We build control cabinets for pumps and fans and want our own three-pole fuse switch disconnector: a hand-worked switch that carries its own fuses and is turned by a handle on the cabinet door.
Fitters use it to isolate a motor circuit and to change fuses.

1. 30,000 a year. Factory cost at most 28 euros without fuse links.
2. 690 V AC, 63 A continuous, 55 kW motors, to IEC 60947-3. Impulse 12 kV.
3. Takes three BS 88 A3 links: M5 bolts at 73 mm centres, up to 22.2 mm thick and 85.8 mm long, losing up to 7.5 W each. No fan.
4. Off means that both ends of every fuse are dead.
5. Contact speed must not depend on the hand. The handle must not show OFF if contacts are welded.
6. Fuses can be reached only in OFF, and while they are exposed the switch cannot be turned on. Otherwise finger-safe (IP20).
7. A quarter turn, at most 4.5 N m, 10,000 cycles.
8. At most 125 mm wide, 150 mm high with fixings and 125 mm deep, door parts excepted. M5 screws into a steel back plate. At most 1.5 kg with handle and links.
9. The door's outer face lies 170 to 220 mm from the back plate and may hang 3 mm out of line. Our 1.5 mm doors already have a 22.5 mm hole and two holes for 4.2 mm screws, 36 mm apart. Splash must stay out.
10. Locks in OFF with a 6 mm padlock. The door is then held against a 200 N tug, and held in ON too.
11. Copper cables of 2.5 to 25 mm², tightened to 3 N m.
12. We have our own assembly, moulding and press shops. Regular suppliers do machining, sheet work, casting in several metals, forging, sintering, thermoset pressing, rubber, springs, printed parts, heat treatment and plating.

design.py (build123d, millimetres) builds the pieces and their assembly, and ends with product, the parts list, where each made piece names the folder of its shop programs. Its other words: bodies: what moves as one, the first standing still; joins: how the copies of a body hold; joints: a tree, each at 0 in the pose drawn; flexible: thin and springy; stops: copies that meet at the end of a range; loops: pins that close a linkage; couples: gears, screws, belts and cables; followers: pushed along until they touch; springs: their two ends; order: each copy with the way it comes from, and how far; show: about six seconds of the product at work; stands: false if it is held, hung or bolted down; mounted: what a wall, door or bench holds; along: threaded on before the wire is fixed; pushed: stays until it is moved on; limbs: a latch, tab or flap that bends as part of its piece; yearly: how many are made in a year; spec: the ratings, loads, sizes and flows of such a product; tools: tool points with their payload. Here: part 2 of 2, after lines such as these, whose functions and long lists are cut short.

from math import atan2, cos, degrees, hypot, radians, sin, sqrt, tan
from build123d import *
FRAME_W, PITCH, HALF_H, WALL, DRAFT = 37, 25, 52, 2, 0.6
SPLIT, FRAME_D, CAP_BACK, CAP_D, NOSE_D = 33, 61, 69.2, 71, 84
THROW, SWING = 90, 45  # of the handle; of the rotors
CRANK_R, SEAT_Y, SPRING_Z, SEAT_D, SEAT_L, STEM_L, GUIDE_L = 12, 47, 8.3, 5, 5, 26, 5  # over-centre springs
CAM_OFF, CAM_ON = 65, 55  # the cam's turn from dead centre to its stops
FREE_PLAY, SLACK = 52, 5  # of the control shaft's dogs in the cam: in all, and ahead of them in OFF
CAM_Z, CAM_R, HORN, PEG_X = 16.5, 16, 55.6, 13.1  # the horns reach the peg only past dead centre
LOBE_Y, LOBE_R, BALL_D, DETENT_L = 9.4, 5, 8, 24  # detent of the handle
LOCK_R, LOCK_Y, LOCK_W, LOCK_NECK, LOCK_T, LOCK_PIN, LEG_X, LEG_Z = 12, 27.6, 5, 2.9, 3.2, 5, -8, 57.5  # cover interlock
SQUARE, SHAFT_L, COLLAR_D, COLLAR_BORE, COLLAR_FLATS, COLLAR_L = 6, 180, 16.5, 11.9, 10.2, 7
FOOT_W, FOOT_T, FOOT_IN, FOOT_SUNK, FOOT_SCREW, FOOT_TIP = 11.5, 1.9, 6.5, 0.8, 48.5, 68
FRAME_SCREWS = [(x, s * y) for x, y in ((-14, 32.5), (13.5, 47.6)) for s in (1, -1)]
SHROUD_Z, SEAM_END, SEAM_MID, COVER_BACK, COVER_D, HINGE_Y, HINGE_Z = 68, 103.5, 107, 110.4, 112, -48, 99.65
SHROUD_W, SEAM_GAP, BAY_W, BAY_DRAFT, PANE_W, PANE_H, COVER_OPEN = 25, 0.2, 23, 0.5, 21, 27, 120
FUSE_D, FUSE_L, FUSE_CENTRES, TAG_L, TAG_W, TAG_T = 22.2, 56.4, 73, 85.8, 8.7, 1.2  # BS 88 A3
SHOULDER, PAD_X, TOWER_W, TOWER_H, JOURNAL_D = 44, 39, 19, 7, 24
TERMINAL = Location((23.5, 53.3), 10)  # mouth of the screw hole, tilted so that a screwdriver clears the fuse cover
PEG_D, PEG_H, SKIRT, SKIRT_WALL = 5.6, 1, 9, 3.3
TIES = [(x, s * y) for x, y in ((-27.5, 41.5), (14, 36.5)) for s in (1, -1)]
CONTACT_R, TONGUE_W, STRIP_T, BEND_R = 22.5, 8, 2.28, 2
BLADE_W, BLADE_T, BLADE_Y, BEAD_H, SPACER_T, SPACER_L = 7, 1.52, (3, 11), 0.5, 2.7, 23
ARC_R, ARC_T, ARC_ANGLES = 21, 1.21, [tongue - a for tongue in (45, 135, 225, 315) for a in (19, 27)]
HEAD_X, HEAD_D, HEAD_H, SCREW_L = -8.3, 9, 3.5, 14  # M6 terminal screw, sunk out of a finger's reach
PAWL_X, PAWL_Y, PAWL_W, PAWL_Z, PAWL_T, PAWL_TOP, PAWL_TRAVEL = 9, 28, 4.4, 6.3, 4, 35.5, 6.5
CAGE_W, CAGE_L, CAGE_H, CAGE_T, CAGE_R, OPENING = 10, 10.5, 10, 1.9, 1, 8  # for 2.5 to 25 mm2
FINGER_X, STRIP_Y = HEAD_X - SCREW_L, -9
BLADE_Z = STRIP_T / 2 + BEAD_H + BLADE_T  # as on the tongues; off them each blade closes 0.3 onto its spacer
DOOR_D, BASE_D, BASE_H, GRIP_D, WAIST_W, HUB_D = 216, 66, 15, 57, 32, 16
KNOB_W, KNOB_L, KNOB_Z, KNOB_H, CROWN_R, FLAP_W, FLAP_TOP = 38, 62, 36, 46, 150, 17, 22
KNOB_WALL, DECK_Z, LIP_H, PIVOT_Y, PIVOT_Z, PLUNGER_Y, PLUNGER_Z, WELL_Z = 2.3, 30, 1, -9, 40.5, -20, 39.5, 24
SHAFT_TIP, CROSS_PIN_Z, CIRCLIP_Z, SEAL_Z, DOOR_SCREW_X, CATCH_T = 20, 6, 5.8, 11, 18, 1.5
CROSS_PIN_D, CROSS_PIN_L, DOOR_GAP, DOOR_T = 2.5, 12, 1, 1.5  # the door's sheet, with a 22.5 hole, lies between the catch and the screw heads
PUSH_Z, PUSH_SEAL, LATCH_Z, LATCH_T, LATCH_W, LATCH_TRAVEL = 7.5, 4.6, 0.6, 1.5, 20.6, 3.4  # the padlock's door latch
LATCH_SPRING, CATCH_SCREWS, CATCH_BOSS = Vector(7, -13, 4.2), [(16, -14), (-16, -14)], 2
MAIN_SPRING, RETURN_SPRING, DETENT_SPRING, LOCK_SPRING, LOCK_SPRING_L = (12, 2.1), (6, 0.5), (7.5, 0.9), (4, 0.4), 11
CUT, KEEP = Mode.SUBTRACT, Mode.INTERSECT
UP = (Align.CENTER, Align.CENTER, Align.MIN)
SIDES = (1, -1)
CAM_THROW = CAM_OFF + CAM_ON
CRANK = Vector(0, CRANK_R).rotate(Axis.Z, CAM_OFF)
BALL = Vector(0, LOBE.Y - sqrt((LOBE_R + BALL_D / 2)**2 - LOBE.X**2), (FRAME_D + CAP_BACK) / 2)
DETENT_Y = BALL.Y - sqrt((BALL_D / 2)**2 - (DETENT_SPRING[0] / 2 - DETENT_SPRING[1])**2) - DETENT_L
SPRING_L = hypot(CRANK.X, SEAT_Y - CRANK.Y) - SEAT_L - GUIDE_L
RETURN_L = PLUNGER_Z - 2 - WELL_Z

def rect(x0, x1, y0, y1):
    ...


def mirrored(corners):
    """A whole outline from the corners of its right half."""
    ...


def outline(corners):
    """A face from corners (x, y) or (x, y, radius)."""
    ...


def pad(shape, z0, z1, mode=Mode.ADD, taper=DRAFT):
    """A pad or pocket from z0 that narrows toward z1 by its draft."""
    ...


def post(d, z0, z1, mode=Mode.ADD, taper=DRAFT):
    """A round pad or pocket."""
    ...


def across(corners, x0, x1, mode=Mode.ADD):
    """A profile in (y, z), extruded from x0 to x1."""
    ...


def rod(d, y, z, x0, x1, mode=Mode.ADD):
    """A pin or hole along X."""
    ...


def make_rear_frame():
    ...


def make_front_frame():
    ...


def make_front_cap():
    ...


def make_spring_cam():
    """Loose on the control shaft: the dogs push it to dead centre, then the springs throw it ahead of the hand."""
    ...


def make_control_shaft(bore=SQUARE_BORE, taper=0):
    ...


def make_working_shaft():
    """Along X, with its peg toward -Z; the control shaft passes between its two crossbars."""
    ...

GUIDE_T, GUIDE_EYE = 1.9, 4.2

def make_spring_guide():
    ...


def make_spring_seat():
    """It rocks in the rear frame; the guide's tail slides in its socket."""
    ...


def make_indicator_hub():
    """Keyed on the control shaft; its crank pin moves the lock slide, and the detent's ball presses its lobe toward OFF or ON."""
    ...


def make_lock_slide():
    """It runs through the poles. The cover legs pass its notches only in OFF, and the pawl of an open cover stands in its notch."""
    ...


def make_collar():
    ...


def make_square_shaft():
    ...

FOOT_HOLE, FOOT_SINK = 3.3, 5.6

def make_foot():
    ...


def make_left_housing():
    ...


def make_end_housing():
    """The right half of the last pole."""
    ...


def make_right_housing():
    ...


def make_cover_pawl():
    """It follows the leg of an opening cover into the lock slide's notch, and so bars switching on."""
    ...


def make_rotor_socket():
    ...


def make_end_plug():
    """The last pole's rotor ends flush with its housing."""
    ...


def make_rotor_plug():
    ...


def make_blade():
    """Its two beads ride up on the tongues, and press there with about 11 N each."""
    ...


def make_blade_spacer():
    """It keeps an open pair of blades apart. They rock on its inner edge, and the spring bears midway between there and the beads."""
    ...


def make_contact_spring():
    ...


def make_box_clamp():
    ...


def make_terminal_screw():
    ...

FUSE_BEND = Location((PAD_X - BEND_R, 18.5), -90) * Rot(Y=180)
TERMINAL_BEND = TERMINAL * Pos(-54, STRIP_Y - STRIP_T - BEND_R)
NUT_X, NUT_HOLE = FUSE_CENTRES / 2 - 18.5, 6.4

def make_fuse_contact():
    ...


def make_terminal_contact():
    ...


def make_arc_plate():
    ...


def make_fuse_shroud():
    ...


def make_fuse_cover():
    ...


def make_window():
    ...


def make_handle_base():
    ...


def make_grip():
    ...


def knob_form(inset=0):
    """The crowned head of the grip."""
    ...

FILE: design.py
def make_grip_cap():
    with BuildPart() as cap:
        add(knob_form())
        add(knob_form(KNOB_WALL), mode=CUT)
        pad(rect(-12.3, 12.3, FLAP_TOP + 0.5, FLAP_TOP + 2.2), 42.8, KNOB_Z + LIP_H + 0.2)  # stiffens the end of the slot
        pad(mirrored([(7.5, 27.2), (3, 29.2)]), 41.4, KNOB_Z + LIP_H + 0.2)  # thickens the nose
        pad(rect(-FLAP_W / 2 - 0.35, FLAP_W / 2 + 0.35, -35, FLAP_TOP + 0.4), KNOB_H, KNOB_Z, CUT)
    return cap.part


def make_padlock_flap():
    w = FLAP_W / 2
    with BuildPart() as flap:
        add(knob_form())
        for y in (-7, -14.5, -22):
            rod(4, y, KNOB_H - 1.2 - y * y / (2 * CROWN_R), -w - 1, w + 1)
        add(knob_form(WALL), mode=CUT)
        pad(rect(-w, w, -35, FLAP_TOP), PLUNGER_Z, KNOB_H + 2, KEEP)
        across([(PIVOT_Y + y, z, *r) for y, z, *r in mirrored([(3.1, 44.5), (3, PIVOT_Z - 3, 2.8)])], 0.1 - w, w - 0.1)
        across([(-22, 43.4), (-21.8, PLUNGER_Z, 2), (-3, PLUNGER_Z), (10, DECK_Z), (18.5, DECK_Z), (21, 35), (21.3, 43.4), (0, 45)], -1.5, 1.5)  # hasp
        rod(6.5, 15, 38.5, -2, 2, CUT)  # for a 6 mm shackle
        rod(3.2, PIVOT_Y, PIVOT_Z, -w, w, CUT)
    return flap.part


PLUNGER = [(0, -24), (1.5, -24), (2, -23.5), (2, -2.2), (2.2, -2), (3.5, -2), (3.5, -0.6), (2.6, 0), (0, 0)]


def make_lock_plunger():
    with BuildPart() as plunger:
        with BuildSketch(Plane.XZ):
            add(outline(PLUNGER))
        revolve()
    return plunger.part


KEYHOLE_D, KEYHOLE_L, KEYHOLE_W, FUNNEL_D, FUNNEL_Z = 8.8, CROSS_PIN_L + 1.4, CROSS_PIN_D + 0.8, 16.5, -8


def make_door_catch():
    """Its funnel gathers the shaft as the door shuts; the cross pin passes its keyhole only in OFF. It has no tool release in ON."""
    front = CATCH_T - DOOR_GAP
    with BuildPart() as catch:
        pad(mirrored([(12.5, -25.5, 3), (24, -13, 4), (24, 6, 4), (8, 12, 4)]), -DOOR_GAP, front, taper=2)
        post(FUNNEL_D + 3, -DOOR_GAP, FUNNEL_Z, taper=2)
        for s in SIDES:
            pad(rect(s * (LATCH_W / 2 + 0.15), s * (LATCH_W / 2 + 1.6), -24, -2), front, LATCH_Z + LATCH_T, taper=2)
        with Locations(CATCH_SCREWS):
            post(6.5, front, CATCH_BOSS, taper=2)
            post(FOOT_HOLE + 0.1, -DOOR_GAP, CATCH_BOSS, CUT, 1)
            post(FOOT_SINK, -DOOR_GAP, front, CUT, 45)
        with GridLocations(2 * DOOR_SCREW_X, 0, 2, 1):
            post(4.6, front, -DOOR_GAP, CUT, 2)
        post(FUNNEL_D, FUNNEL_Z, 0, CUT, 27)
        for z, length, width in ((FUNNEL_Z, FUNNEL_D - 0.5, 9), (0, KEYHOLE_L - 0.2, KEYHOLE_W - 0.3)):
            with BuildSketch(Plane.XY.offset(z)):
                SlotOverall(length, width)
        loft(ruled=True, mode=CUT)
        with BuildSketch():
            Circle(KEYHOLE_D / 2)
            SlotOverall(KEYHOLE_L, KEYHOLE_W)
        extrude(amount=2, both=True, mode=CUT)
    return catch.part


def make_push_pin():
    """Along X. The lock plunger presses its cone down the door latch's greased ramp."""
    with BuildPart() as pin:
        with BuildSketch():
            Polygon((-2, 0), (6.5, 0), (6.5, 2.15), (0, 2.15), (0, 3.25), (-0.8, 3.25), (-2, 2.05), align=None)
            with Locations((PUSH_SEAL, 2.15)):
                Rectangle(1.3, 1.4, mode=CUT)
        revolve(axis=Axis.X)
    return pin.part


def make_door_latch():
    """With the padlock flap up, its fork shuts the keyhole behind the cross pin and holds the door."""
    (x, y, z), w, top = LATCH_SPRING, LATCH_W / 2, LATCH_Z + LATCH_T
    seat, ramp = y - LOCK_SPRING_L, PLUNGER_Y + 4.05 - PUSH_Z
    with BuildPart() as latch:
        pad(mirrored([(w, seat - 1.3, 0.5), (w, -1.9, 1), (4.6, -1.9, 0.5), (4.6, -8, 2)]), top, LATCH_Z, taper=2)
        ridge = Solid.extrude(Plane.YZ.offset(-2) * outline([(ramp + top, top), (-14.8, top), (-15, 7), (ramp + 7, 7)]), (4, 0, 0))
        add(ridge.draft(ridge.faces().filter_by(Axis.X), Plane.XY.offset(top), 2))
        with GridLocations(2 * x, 0, 2, 1):
            pad(mirrored([(3.25, seat - 1.2, 0.5), (3.25, y - 0.5), (2.15, y - 0.5), (2.15, seat + 0.04)]), top, z + 1.2, taper=1)
    return latch.part


def ring(outer, inner, length):
    with BuildPart() as tube:
        Cylinder(outer / 2, length, align=UP)
        Hole(inner / 2)
    return tube.part


GASKET = (BASE_D, BASE_D - 8, 1.5)  # closed-cell foam, drawn free; the door squeezes it by a third


def make_door_gasket():
    return ring(*GASKET)


def coil(outer, wire, length):
    return ring(outer, outer - 2 * wire, length)


def make_main_spring():
    return coil(*MAIN_SPRING, SPRING_L)


def make_return_spring():
    return coil(*RETURN_SPRING, RETURN_L)


def make_detent_spring():
    return coil(*DETENT_SPRING, DETENT_L)


def make_lock_spring():
    return coil(*LOCK_SPRING, LOCK_SPRING_L)


# Bought parts

def make_fuse_link():
    axis, end = 12, FUSE_L / 2 - TAG_T
    with BuildPart() as fuse:
        with Locations(Rot(Z=90), Rot(Z=-90)):
            rod(20.8, 0, axis, 0, end)
            rod(FUSE_D, 0, axis, end - 9.5, end)
        with Locations(Rot(), Rot(Z=180)):
            across([(end, 19), (end, 0, 2), (TAG_L / 2, 0), (TAG_L / 2, TAG_T), (end + TAG_T, TAG_T, 0.8), (end + TAG_T, 19)], -TAG_W / 2, TAG_W / 2)
        with BuildSketch(), GridLocations(0, FUSE_CENTRES, 1, 2):
            SlotOverall(8.6, 5.2, rotation=90)
        extrude(amount=TAG_T, mode=CUT)
    return fuse.part


def make_screw(d, length, head_d, head_h, point=0.6, sunk=False):
    """A pan or countersunk head with a cross recess."""
    top = 0 if sunk else head_h
    head = [(d / 2, -head_h), (head_d / 2, 0)] if sunk else [(d / 2, 0), (head_d / 2, 0), (head_d / 2, top, head_h / 2)]
    with BuildPart() as screw:
        with BuildSketch(Plane.XZ):
            add(outline([(0, -length), (d / 2 - point / 2, -length), (d / 2, point - length), *head, (0, top)]))
        revolve()
        with Locations(Rot(), Rot(Z=90)):
            across(mirrored([(d / 2, top), (d / 6, top - d / 2)]), -d / 9, d / 9, CUT)
    return screw.part


def make_set_screw():
    with BuildPart() as screw:
        post(3, 0, -5, taper=0)
        chamfer(screw.edges().sort_by(Axis.Z)[0], 0.36)
        with BuildSketch():
            RegularPolygon(0.75, 6, major_radius=False)
        extrude(amount=-1.95, mode=CUT)
    return screw.part


def make_tie_insert():
    with BuildPart() as insert:
        post(4, 0, -5, taper=0)
        Hole(1.5)
    return insert.part


def make_clinch_nut():
    with BuildPart() as nut:
        post(8.7, 0, 2, taper=0)
        post(NUT_HOLE, 0, -0.9, taper=0)
        Hole(2.5)
    return nut.part


def make_dowel(d, length):
    with BuildPart() as pin:
        Cylinder(d / 2, length, align=UP)
        chamfer(pin.edges().filter_by(GeomType.CIRCLE), d / 10)
    return pin.part


def make_spring_pin(d, length, wall):
    with BuildPart() as pin:
        add(ring(d, d - 2 * wall, length))
        pad(rect(-0.12, 0.12, -d, 0), 0, length, CUT, 0)
    return pin.part


def make_circlip():
    with BuildPart() as circlip:
        with BuildSketch():
            with Locations((0, 0.45)):
                Circle(9.35)
            with Locations((0, -8)):
                Rectangle(10, 5)
                Rectangle(3.3, 6, mode=CUT)
            Circle(7.6, mode=CUT)
            with Locations((-3.35, -9), (3.35, -9)):
                Circle(0.85, mode=CUT)
        extrude(amount=1)
    return circlip.part


def make_o_ring(bore, cord):
    with BuildPart() as seal:
        Torus((bore + cord) / 2, cord / 2)
    return seal.part


def make_detent_ball():
    with BuildPart() as ball:
        Sphere(BALL_D / 2)
    return ball.part


# Places of the copies
MECHANISM = Pos(FRAME_W / 2, 0, FOOT_TIP) * Rot(X=90)
DOOR = MECHANISM * Pos(Z=DOOR_D)
BAYS = [MECHANISM * Pos(FRAME_W / 2 + (k + 0.5) * PITCH) for k in range(3)]
POLES = [bay * Pos(Z=SPLIT) * Rot(Y=-90) for bay in BAYS]
ENDS = [pole * Rot(X=a) for pole in POLES for a in (0, 180)]
ROTORS = [pole * Rot(Z=-SWING) for pole in POLES]
BRIDGES = [rotor * Rot(Z=a) for rotor in ROTORS for a in (0, 180)]
TERMINALS = [end * TERMINAL for end in ENDS]
PADS = [end * Pos(PAD_X, FUSE_CENTRES / 2) * Rot(Y=90) for end in ENDS]
SEATS = [MECHANISM * Rot(Z=a) * Pos(0, SEAT_Y, SPRING_Z) * Rot(Z=degrees(atan2(-CRANK.X, CRANK.Y - SEAT_Y))) for a in (0, 180)]
EYES = [seat * Pos(Y=SEAT_L + SPRING_L + GUIDE_L) * Rot(Z=180) for seat in SEATS]
FEET = [MECHANISM * Pos(x - FRAME_W / 2) * Rot(Z=a) * Pos(0, FOOT_SCREW, FOOT_SUNK) * Rot(Y=180) for x in (FOOT_IN, FRAME_W + 3 * PITCH - FOOT_IN) for a in (0, 180)]
TIE_AXES = [MECHANISM * Pos(0, y, SPLIT + x) * Rot(Y=90) for x, y in TIES]
COLLAR = MECHANISM * Pos(Z=NOSE_D - COLLAR_L / 2) * Rot(Z=-90)
PUSH = DOOR * Pos(0, PLUNGER_Y, PUSH_Z)
DETENT = MECHANISM * Pos(0, DETENT_Y, BALL.Z) * Rot(X=-90)
LOCK_SPRINGS = [*(pole * Pos(PAWL_X - LOCK_SPRING_L, PAWL_Y, PAWL_Z + PAWL_T / 2) * Rot(Y=90) for pole in POLES),
                *(DOOR * Pos(s * LATCH_SPRING.X, LATCH_SPRING.Y, LATCH_SPRING.Z) * Rot(X=90) for s in SIDES)]


def copies(piece, places, shift=Pos()):
    return [place * shift * piece for place in places]


if __name__ == "__main__":
    assembly = Compound(children=[
        MECHANISM * make_rear_frame(),  # Rear frame-1
        MECHANISM * make_front_frame(),  # Front frame-1
        MECHANISM * make_front_cap(),  # Front cap-1
        MECHANISM * make_control_shaft(),  # Control shaft-1
        MECHANISM * make_spring_cam(),  # Spring cam-1
        MECHANISM * Pos(Z=SPLIT) * Rot(X=SWING / 2) * make_working_shaft(),  # Working shaft-1
        MECHANISM * make_indicator_hub(),  # Indicator hub-1
        MECHANISM * Pos(BALL) * make_detent_ball(),  # Detent ball-1
        DETENT * make_detent_spring(),  # Detent spring-1
        MECHANISM * Pos(Z=FRAME_D + 0.1) * make_lock_slide(),  # Lock slide-1
        COLLAR * make_collar(),  # Collar-1
        COLLAR * Pos(SQUARE / 2 + 5) * Rot(Y=90) * make_set_screw(),  # Set screw-1
        *copies(make_spring_seat(), SEATS),  # Spring seat
        *copies(make_main_spring(), SEATS, Pos(Y=SEAT_L) * Rot(X=-90)),  # Main spring
        *copies(make_spring_guide(), EYES, Pos(Z=-GUIDE_T / 2)),  # Spring guide
        *copies(make_screw(2.9, 13, 5.5, 2.4, 2.3), [MECHANISM * Pos(x, y, SPLIT + 2.5) for x, y in FRAME_SCREWS]),  # Frame screw
        *copies(make_foot(), FEET),  # Foot
        *copies(make_screw(3, 10, FOOT_SINK, 1.3, sunk=True), FEET, Pos(Z=FOOT_T)),  # Foot screw
        *copies(make_screw(3, 80, 5.6, 2.4), TIE_AXES, Pos(Z=FRAME_W / 2 + 3 * PITCH - PEG_H)),  # Tie screw
        *copies(make_tie_insert(), TIE_AXES, Pos(Z=FRAME_W / 2 - PEG_H)),  # Tie insert
        *copies(make_left_housing(), POLES),  # Left housing
        *copies(make_right_housing(), POLES[:2]),  # Right housing
        POLES[2] * make_end_housing(),  # End housing-1
        *copies(make_cover_pawl(), POLES, Pos(Z=PAWL_Z)),  # Cover pawl
        *copies(make_lock_spring(), LOCK_SPRINGS),  # Lock spring
        *copies(make_rotor_socket(), ROTORS),  # Rotor socket
        *copies(make_rotor_plug(), ROTORS[:2], Rot(Y=180)),  # Rotor plug
        ROTORS[2] * Rot(Y=180) * make_end_plug(),  # End plug-1
        *copies(make_blade(), [bridge * Rot(Y=a) for bridge in BRIDGES for a in (0, 180)], Pos(Z=-BLADE_Z)),  # Contact blade
        *copies(make_blade_spacer(), BRIDGES, Pos(Z=-STRIP_T / 2 - BEAD_H)),  # Blade spacer
        *copies(make_contact_spring(), BRIDGES, Pos(Y=BLADE_Y[1]) * Rot(Y=90)),  # Contact spring
        *copies(make_fuse_contact(), ENDS, FUSE_BEND),  # Fuse contact
        *copies(make_clinch_nut(), PADS, Rot(Y=180)),  # Clinch nut
        *copies(make_terminal_contact(), ENDS, TERMINAL_BEND),  # Terminal contact
        *copies(make_box_clamp(), TERMINALS, Pos(FINGER_X + 0.2 - CAGE_L - CAGE_T / 2) * Rot(Z=-90) * Rot(Y=90)),  # Box clamp
        *copies(make_terminal_screw(), TERMINALS, Pos(HEAD_X) * Rot(Y=90)),  # Terminal screw
        *copies(make_arc_plate(), [pole * Rot(Z=a - 90) for pole in POLES for a in ARC_ANGLES], Pos(-ARC_T / 2, ARC_R) * Rot(Y=90)),  # Arc plate
        *copies(make_fuse_link(), BAYS, Pos(Z=SPLIT + PAD_X + STRIP_T)),  # Fuse link
        *copies(ring(9.2, 5.1, 1.2), PADS, Pos(Z=STRIP_T + TAG_T)),  # Spring washer
        *copies(make_screw(5, 8, 9.5, 3.7), PADS, Pos(Z=STRIP_T + TAG_T + 1.2)),  # Fuse screw
        *copies(make_fuse_shroud(), BAYS),  # Fuse shroud
        *copies(make_fuse_cover(), BAYS),  # Fuse cover
        *copies(make_window(), BAYS, Pos(Z=COVER_D)),  # Window
        *copies(make_spring_pin(2, 24, 0.2), BAYS, Pos(-12, HINGE_Y, HINGE_Z) * Rot(Y=90)),  # Hinge pin
        DOOR * Pos(Z=SHAFT_TIP - SHAFT_L) * make_square_shaft(),  # Square shaft-1
        DOOR * Pos(-CROSS_PIN_L / 2, 0, CROSS_PIN_Z) * Rot(Y=90) * make_spring_pin(CROSS_PIN_D, CROSS_PIN_L, 0.5),  # Cross pin-1
        DOOR * make_handle_base(),  # Handle base-1
        DOOR * make_door_catch(),  # Door catch-1
        *copies(make_screw(3, 10, FOOT_SINK, 1.3, sunk=True), [DOOR * Pos(x, y, -DOOR_GAP) for x, y in CATCH_SCREWS], Rot(Y=180)),  # Catch screw
        DOOR * make_door_latch(),  # Door latch-1
        PUSH * Rot(Y=-90) * make_push_pin(),  # Push pin-1
        PUSH * Pos(Z=PUSH_SEAL) * make_o_ring(2.5, 1),  # Pin seal-1
        DOOR * Pos(Z=-GASKET[2]) * make_door_gasket(),  # Door gasket-1
        *copies(make_screw(4.2, 13, 8, 3.5, 3.4), [DOOR * Pos(s * DOOR_SCREW_X, 0, -DOOR_GAP - DOOR_T) for s in SIDES], Rot(Y=180)),  # Door screw
        DOOR * make_grip(),  # Grip-1
        DOOR * make_grip_cap(),  # Grip cap-1
        DOOR * make_padlock_flap(),  # Padlock flap-1
        DOOR * Pos(-16, PIVOT_Y, PIVOT_Z) * Rot(Y=90) * make_dowel(3, 32),  # Flap pin-1
        DOOR * Pos(0, PLUNGER_Y, PLUNGER_Z) * make_lock_plunger(),  # Lock plunger-1
        DOOR * Pos(0, PLUNGER_Y, WELL_Z) * make_return_spring(),  # Return spring-1
        DOOR * Pos(Z=CIRCLIP_Z) * make_circlip(),  # Circlip-1
        DOOR * Pos(Z=SEAL_Z) * make_o_ring(14, 1.5),  # Hub seal-1
    ])


def at(place, x=0, y=0, z=0):
    return list((place * Pos(x, y, z)).position)


def way(place, x=0, y=0, z=0):
    return list((place * Pos(x, y, z)).position - place.position)


def made(material, finish, *names, **more):
    return {name: {"folder": name.lower().replace(" ", "_"), "material": material, "finish": finish, **more} for name in names}


def some(name, count, pole=1):
    """The copies of a piece in one pole."""
    return [f"{name}-{count * (pole - 1) + k + 1}" for k in range(count)]


def put(names, side=None, travel=40):
    return {"put": [names] if isinstance(names, str) else names, **({"from": side, "travel": travel} if side else {})}


def group(name, *steps):
    return {"group": name, "steps": list(steps)}


def joint(name, kind, on, place, axis, **more):
    return {"name": name, "type": kind, "on": on, "moves": name, "at": place, "axis": axis, **more}


FRONT, BACK, LEFT, RIGHT, ABOVE, BELOW = [0, -1, 0], [0, 1, 0], [-1, 0, 0], [1, 0, 0], [0, 0, 1], [0, 0, -1]
TWO, THREE, SIX = (1, 2), (1, 2, 3), range(1, 7)
LOCK_TRAVEL = 2 * LOCK_R * sin(radians(THROW / 2))
SEAT_SWING = sum(degrees(atan2(CRANK_R * sin(radians(a)), SEAT_Y - CRANK_R * cos(radians(a)))) for a in (CAM_OFF, CAM_ON))
STROKE = hypot(CRANK.X, SEAT_Y - CRANK.Y) - SEAT_Y + CRANK_R
AHEAD = FREE_PLAY - SLACK
PLUGS, RIGHT_HALVES = [*some("Rotor plug", 2), "End plug-1"], [*some("Right housing", 2), "End housing-1"]


def pole_steps(p):
    ends = (2 * p - 1, 2 * p)
    return [
        *(group(f"bridge {e}", put(f"Contact blade-{2 * e - 1}"), put(f"Blade spacer-{e}", LEFT), put(f"Contact blade-{2 * e}", LEFT),
                put(f"Contact spring-{e}", way(BRIDGES[e - 1], y=1))) for e in ends),
        group(f"rotor {p}", put(PLUGS[p - 1]), *(put(f"@bridge {e}", LEFT) for e in ends), put(f"Rotor socket-{p}", LEFT)),
        *(group(f"terminal {e}", put(f"Terminal contact-{e}"), put(f"Box clamp-{e}", way(TERMINALS[e - 1], y=1)), put(f"Terminal screw-{e}", way(TERMINALS[e - 1], x=1))) for e in ends),
        *(group(f"pad {e}", put(f"Fuse contact-{e}"), put(f"Clinch nut-{e}", BACK)) for e in ends),
        group(f"pole {p}", put(f"Left housing-{p}"), put(f"Cover pawl-{p}", RIGHT), put(f"Lock spring-{p}", RIGHT),
              *(put(f"@{kind} {e}", RIGHT) for kind in ("terminal", "pad") for e in ends),
              put(some("Arc plate", 8, p), RIGHT), put(f"@rotor {p}", RIGHT), put(RIGHT_HALVES[p - 1], RIGHT)),
        put(f"@pole {p}", RIGHT, 90)]  # a dummy leg holds the pawl back while the pole goes over the slide


def bay_steps(p):
    return [
        put(f"Fuse shroud-{p}", FRONT, 70), put(f"Fuse link-{p}", FRONT, 60), put(some("Spring washer", 2, p), FRONT, 60), put(some("Fuse screw", 2, p), FRONT, 60),
        put(f"Fuse cover-{p}", FRONT, 70), put(f"Hinge pin-{p}", RIGHT), put(f"Window-{p}", FRONT)]


product = {
    "name": "Three-pole 63 A fuse switch disconnector",
    "yearly": 30000,
    "pieces": {
        **made("PA6-GF30 V0", "#d9dce6 plastic", "Rear frame", "Front frame", "Left housing", "Right housing", "End housing"),
        **made("PA6-GF30 V0", "#f0f0ee plastic", "Working shaft", "Rotor socket", "Rotor plug", "End plug", "Blade spacer", "Spring seat", "Lock slide", "Cover pawl"),
        **made("PA6-GF30 V0", "#7d858f plastic", "Fuse shroud"),
        **made("PC V0", "#7d858f plastic", "Fuse cover"),
        **made("PC V0", "#626973 plastic", "Front cap"),
        **made("PA6-GF30 V0", "#454b54 plastic", "Indicator hub"),
        **made("PC V0", "clear", "Window"),
        **made("PA6-GF30", "#26272d plastic", "Handle base", "Grip", "Grip cap", "Push pin"),
        **made("PA6-GF30", "#e2444f plastic", "Padlock flap"),
        **made("zinc", "zinc", "Control shaft", "Spring cam", "Door catch", "Door latch"),
        **made("copper ETP", "silver", "Contact blade", "Fuse contact", "Terminal contact"),
        **made("stainless spring steel 301", "stainless steel", "Contact spring", flexible=True),
        **made("steel DC01", "zinc steel", "Foot", "Arc plate", "Spring guide"),
        **made("steel DC01", "zinc steel", "Box clamp", threads=[{"male": False, "d": 6, "pitch": 1, "from": [0, CAGE_L + CAGE_T / 2, 0], "to": [0, CAGE_L + 2.5 * CAGE_T, 0]}]),
        **made("bolt steel 23MnB4", "zinc steel", "Terminal screw", threads=[{"male": True, "d": 6, "pitch": 1, "from": [0, 0, -1.5], "to": [0, 0, -SCREW_L]}]),
        **made("cold-heading steel C10C", "zinc steel", "Lock plunger"),
        **made("free-cutting steel 11SMnPb30", "zinc steel", "Collar"),
        **made("steel C45", "zinc steel", "Square shaft"),
        **made("spring steel", "spring steel", "Main spring", "Detent spring"),
        **made("stainless steel 304", "stainless steel", "Return spring", "Lock spring"),
        **made("foam", "black rubber", "Door gasket"),  # self-adhesive EPDM sponge
        "Fuse link": {"bought": "fuse link BS 88 A3, 63 A 690 V 80 kA, offset bolted tags", "material": "steatite", "finish": "white ceramic", "grams": 60},
        "Fuse screw": {"bought": "ISO7045 M5x8"},
        "Spring washer": {"bought": "spring lock washer M5, DIN 127 B, 5.1 x 9.2 x 1.2", "material": "zinc steel", "finish": "zinc steel", "grams": 0.36},
        "Clinch nut": {"bought": "CLINCH M5"},
        "Tie screw": {"bought": "long pan head machine screw DIN 7985 M3 x 80", "material": "zinc steel", "finish": "zinc steel", "grams": 4.2,
                      "threads": [{"male": True, "d": 3, "pitch": 0.5, "from": [0, 0, -55], "to": [0, 0, -80]}]},
        "Tie insert": {"bought": "INSERT M3x5"},
        "Detent ball": {"bought": "BALL 8"},
        "Frame screw": {"bought": "TAPPING 2.9x13"},
        "Door screw": {"bought": "TAPPING 4.2x13"},
        **{name: {"bought": "countersunk thread-forming screw for plastics 3 x 10", "material": "zinc steel", "finish": "zinc steel", "grams": 0.5,
                  "threads": [{"male": True, "d": 3, "pitch": -1.3, "from": [0, 0, -1.5], "to": [0, 0, -10]}]} for name in ("Foot screw", "Catch screw")},
        "Set screw": {"bought": "ISO4026 M3x5"},  # with a thread-locking patch
        "Hinge pin": {"bought": "slotted spring pin ISO 13337 2 x 24, light duty, stainless, dry", "material": "stainless spring steel 301", "finish": "stainless steel", "grams": 0.2, "flexible": True},
        "Flap pin": {"bought": "ISO2338 3x32"},
        "Cross pin": {"bought": "slotted spring pin ISO 8752 2.5 x 12, heavy duty, 4.38 kN", "material": "spring steel", "finish": "oiled spring steel", "grams": 0.28, "flexible": True},
        "Circlip": {"bought": "shaft circlip DIN 471 16 x 1, groove 15.2 x 1.1", "material": "spring steel", "finish": "blackened spring steel", "grams": 0.76},
        "Hub seal": {"bought": "ORING 14x1.5"},
        "Pin seal": {"bought": "ORING 2.5x1"},
    },
    "bodies": {
        "frame": ["Rear frame-1"],
        "handle": ["Control shaft-1", "Indicator hub-1", "Collar-1", "Set screw-1", "Square shaft-1", "Cross pin-1", "Grip-1", "Grip cap-1", "Flap pin-1", "Circlip-1", "Hub seal-1"],
        "rotors": ["Working shaft-1", *some("Rotor socket", 3), *PLUGS, *some("Contact blade", 12), *some("Blade spacer", 6), *some("Contact spring", 6)],
        "cam": ["Spring cam-1"],
        "detent": ["Detent ball-1"],
        "interlock": ["Lock slide-1"],
        "flap": ["Padlock flap-1"],
        "plunger": ["Lock plunger-1"],
        "push pin": ["Push pin-1", "Pin seal-1"],
        "door latch": ["Door latch-1"],
        **{f"pawl {k}": [f"Cover pawl-{k}"] for k in THREE},
        **{f"seat {k}": [f"Spring seat-{k}"] for k in TWO},
        **{f"guide {k}": [f"Spring guide-{k}"] for k in TWO},
        **{f"cover {k}": [f"Fuse cover-{k}", f"Window-{k}"] for k in THREE},
        **{f"screw {k}": [f"Terminal screw-{k}"] for k in SIX},
        **{f"clamp {k}": [f"Box clamp-{k}"] for k in SIX},
    },
    "joins": [  # the welds are ultrasonic, and the ridges that melt in them are not drawn
        ["Front cap-1", "Front frame-1", "snap"], ["Cross pin-1", "Square shaft-1", "press"],
        ["Grip cap-1", "Grip-1", "weld"], ["Circlip-1", "Grip-1", "snap"], ["Door gasket-1", "Handle base-1", "glue"],
        *([f"Clinch nut-{k}", f"Fuse contact-{k}", "press"] for k in SIX),
        *([f"Tie insert-{k}", f"{frame} frame-1", "press"] for k, frame in enumerate(("Rear", "Rear", "Front", "Front"), 1)),
        *([f"{name}-{k}", other, how] for k in THREE for name, other, how in (
            ("Rotor socket", PLUGS[k - 1], "weld"), ("Fuse shroud", f"Left housing-{k}", "snap"), ("Fuse shroud", RIGHT_HALVES[k - 1], "snap"),
            ("Hinge pin", f"Fuse shroud-{k}", "press"), ("Window", f"Fuse cover-{k}", "snap"))),
    ],
    "joints": [
        joint("handle", "hinge", "frame", at(MECHANISM, z=SPLIT), BACK, range=[0, THROW]),
        joint("cam", "hinge", "handle", at(MECHANISM, z=CAM_Z), BACK, range=[-SLACK, AHEAD], after={"handle": CAM_THROW - AHEAD}),
        joint("rotors", "hinge", "frame", at(MECHANISM, z=SPLIT), LEFT, range=[0, SWING]),
        joint("detent", "slide", "frame", at(MECHANISM, *BALL), BELOW, range=[0, 6]),
        joint("interlock", "slide", "frame", at(BAYS[0], 0, LOCK_Y, FRAME_D), RIGHT, range=[0, LOCK_TRAVEL]),
        joint("flap", "hinge", "handle", at(DOOR, 0, PIVOT_Y, PIVOT_Z), RIGHT, range=[0, 25]),
        joint("plunger", "slide", "handle", at(DOOR, 0, PLUNGER_Y, WELL_Z), BACK, range=[0, 6]),
        joint("push pin", "slide", "frame", at(PUSH), BACK, range=[0, LATCH_TRAVEL]),
        joint("door latch", "slide", "frame", at(DOOR, 0, LATCH_SPRING.Y, LATCH_Z), ABOVE, range=[0, LATCH_TRAVEL]),
        *(joint(f"pawl {k}", "slide", "frame", at(LOCK_SPRINGS[k - 1], z=LOCK_SPRING_L), FRONT, range=[0, PAWL_TRAVEL]) for k in THREE),
        *(joint(f"seat {k}", "hinge", "frame", at(SEATS[k - 1]), BACK, range=[-SEAT_SWING, 0]) for k in TWO),
        *(joint(f"guide {k}", "slide", f"seat {k}", at(EYES[k - 1]), way(EYES[k - 1], y=1), range=[0, STROKE]) for k in TWO),
        *(joint(f"cover {k}", "hinge", "frame", at(BAYS[k - 1], 0, HINGE_Y, HINGE_Z), RIGHT, range=[0, COVER_OPEN], after={f"latch {k}": 6}, holds_by=[f"latch {k}", f"Fuse shroud-{k}"]) for k in THREE),
        *(joint(f"screw {k}", "hinge", "frame", at(TERMINALS[k - 1], HEAD_X), way(TERMINALS[k - 1], x=-1), range=[0, 360 * OPENING]) for k in SIX),
        *(joint(f"clamp {k}", "slide", "frame", at(TERMINALS[k - 1], FINGER_X), way(TERMINALS[k - 1], x=1), range=[0, OPENING]) for k in SIX),
    ],
    "stops": [
        *({"joint": "handle", "at": a, "between": ["Control shaft-1", "Front frame-1"]} for a in (0, THROW)),
        {"joint": "cam", "at": -SLACK, "between": ["Spring cam-1", "Control shaft-1"]},
        {"joint": "cam", "at": AHEAD, "between": ["Spring cam-1", "Rear frame-1"]},
        {"joint": "flap", "at": 0, "between": ["Padlock flap-1", "Grip-1"]},
        *({"joint": f"cover {k}", "at": a, "between": [f"Fuse cover-{k}", f"Fuse shroud-{k}"]} for k in THREE for a in (0, COVER_OPEN)),
    ],
    "loops": [
        *({"between": [f"guide {k}", "cam"], "at": at(EYES[k - 1]), "axis": BACK} for k in TWO),
        {"between": ["interlock", "handle"], "type": "slot", "at": at(MECHANISM * Rot(Z=THROW / 2), 0, LOCK_R, FRAME_D + 1.3), "axis": BACK, "along": ABOVE},
    ],
    "couples": [{"follows": f"clamp {k}", "drive": f"screw {k}", "ratio": 1 / 360, "between": [f"Box clamp-{k}", f"Terminal screw-{k}"]} for k in SIX],
    "followers": [
        {"joint": "rotors", "between": ["Working shaft-1", "Spring cam-1"], "pushed": True},
        {"joint": "detent", "between": ["Detent ball-1", "Indicator hub-1"], "toward": -1},
        {"joint": "plunger", "between": ["Lock plunger-1", "Padlock flap-1"], "toward": -1},
        {"joint": "push pin", "between": ["Push pin-1", "Lock plunger-1"], "toward": -1},
        {"joint": "door latch", "between": ["Door latch-1", "Push pin-1"], "toward": -1},
        *({"joint": f"pawl {k}", "between": [f"Cover pawl-{k}", f"Fuse cover-{k}"], "toward": 1} for k in THREE),
    ],
    "limbs": [{"name": f"latch {k}", "of": f"Fuse cover-{k}", "box": [[-2.5, 46.5, 90], [2.5, 50, COVER_D - 2]], "at": at(BAYS[k - 1], 0, 48.4, COVER_D - 2), "axis": LEFT, "range": [0, 6]} for k in THREE],
    "springs": [
        *({"copy": f"Main spring-{k}", "from": [f"seat {k}", at(SEATS[k - 1], y=SEAT_L)], "to": [f"guide {k}", at(EYES[k - 1], y=GUIDE_L)]} for k in TWO),
        {"copy": "Return spring-1", "from": ["handle", at(DOOR, 0, PLUNGER_Y, WELL_Z)], "to": ["plunger", at(DOOR, 0, PLUNGER_Y, WELL_Z + RETURN_L)]},
        {"copy": "Detent spring-1", "from": ["frame", at(DETENT)], "to": ["detent", at(DETENT, z=DETENT_L)]},
        *({"copy": f"Lock spring-{k + 1}", "from": ["frame", at(LOCK_SPRINGS[k])], "to": [body, at(LOCK_SPRINGS[k], z=LOCK_SPRING_L)]}
          for k, body in enumerate(("pawl 1", "pawl 2", "pawl 3", "door latch", "door latch"))),
    ],
    "order": [
        put("Rear frame-1"), put(some("Tie insert", 2), RIGHT),
        *(step for k in TWO for step in (
            group(f"spring {k}", put(f"Spring seat-{k}"), put(f"Main spring-{k}", way(SEATS[k - 1], y=1)), put(f"Spring guide-{k}", way(SEATS[k - 1], y=1))),
            put(f"@spring {k}", FRONT))),  # a fixture holds the springs compressed until the cam is in
        put("Spring cam-1", FRONT),  # cam, pivots and contacts are greased
        group("shafts", put("Control shaft-1"), {"put": ["Working shaft-1"], "path": [[0, -5, 0], [3.2, 0, 0], [0, -75, 0]]}), put("@shafts", FRONT),
        group("front", put("Front frame-1"), put(some("Tie insert", 2, 2), RIGHT)), put("@front", FRONT, 80), put(some("Frame screw", 4), FRONT, 70),
        put("Lock slide-1", FRONT), put("Indicator hub-1", FRONT), put("Detent ball-1", FRONT), put("Detent spring-1", FRONT), put("Front cap-1", FRONT),
        *(step for p in THREE for step in pole_steps(p)),
        put(some("Tie screw", 4), RIGHT, 95), put(some("Foot", 4), BACK), put(some("Foot screw", 4), BACK),
        *(step for p in THREE for step in bay_steps(p)),
        put("Collar-1", FRONT), put("Square shaft-1", FRONT, 60), put("Set screw-1", BELOW, 70), put("Cross pin-1", LEFT),
        group("push pin", put("Push pin-1"), put("Pin seal-1", FRONT)),
        group("knob", put("Grip-1"), put("Return spring-1", FRONT), put("Lock plunger-1", FRONT), put("Padlock flap-1", FRONT), put("Flap pin-1", LEFT),
              put("Grip cap-1", FRONT), put("Hub seal-1", BACK), put("Handle base-1", BACK), put("Circlip-1", BACK), put("@push pin", BACK),
              put(["Lock spring-4", "Lock spring-5"], BACK), put("Door latch-1", BACK), put("Door catch-1", BACK), put(some("Catch screw", 2), BACK),
              put("Door gasket-1", BACK), put(some("Door screw", 2), BACK)),
        put("@knob", FRONT),
    ],
    "show": [
        *({"move": {"handle": handle, "cam": cam}, "seconds": seconds} for handle, cam, seconds in (
            (SLACK, -SLACK, 0.1), (CAM_THROW - AHEAD, -SLACK, 0.8), (CAM_THROW - AHEAD, AHEAD, 0.1), (THROW, CAM_THROW - THROW, 0.2),
            (CAM_THROW - AHEAD, AHEAD, 0.3), (CAM_OFF - AHEAD - 1, AHEAD, 0.7), (CAM_OFF - AHEAD - 1, -SLACK, 0.1), (0, 0, 0.2))),
        {"move": {"flap": 25}, "seconds": 0.6},
        {"move": {f"latch {k}": 6 for k in THREE}, "seconds": 0.2}, {"move": {f"cover {k}": COVER_OPEN for k in THREE}, "seconds": 1.4},
        {"move": {f"cover {k}": 0 for k in THREE}, "seconds": 1.2}, {"move": {"flap": 0, **{f"latch {k}": 0 for k in THREE}}, "seconds": 0.4},
    ],
    "stands": False,
    "mounted": [*some("Foot", 4), *some("Door screw", 2)],
    "spec": {
        "volts": 690, "amps": 63, "hz": 50, "ka": 80, "bil_kv": 12, "watts_lost": 12, "cooling": "AN", "ip": 20, "grams": 1200,  # each fuse link loses up to 7.5 W more; the handle is sealed
        "mates": [*([f"Clinch nut-{k}", "M5"] for k in SIX), ["Fuse contact-1", "BS 88 A3 fuse tag"], ["Box clamp-1", "cable 2.5 to 25 mm2"],
                  ["Foot-1", "fork for a panel screw"], ["Handle base-1", "holes 36"]],
        "swap": {"pull": FRONT, "grip": "Fuse link-1", "release": "cover 1", "live": False, "tools": True},
        "work": [{"drive": "handle", "by": "hand", "out": "rotors", "travel": SWING, "newtons": 1800}],
        "loads": [{"joint": "handle", "newton_metres": 4.5}],
    },
}
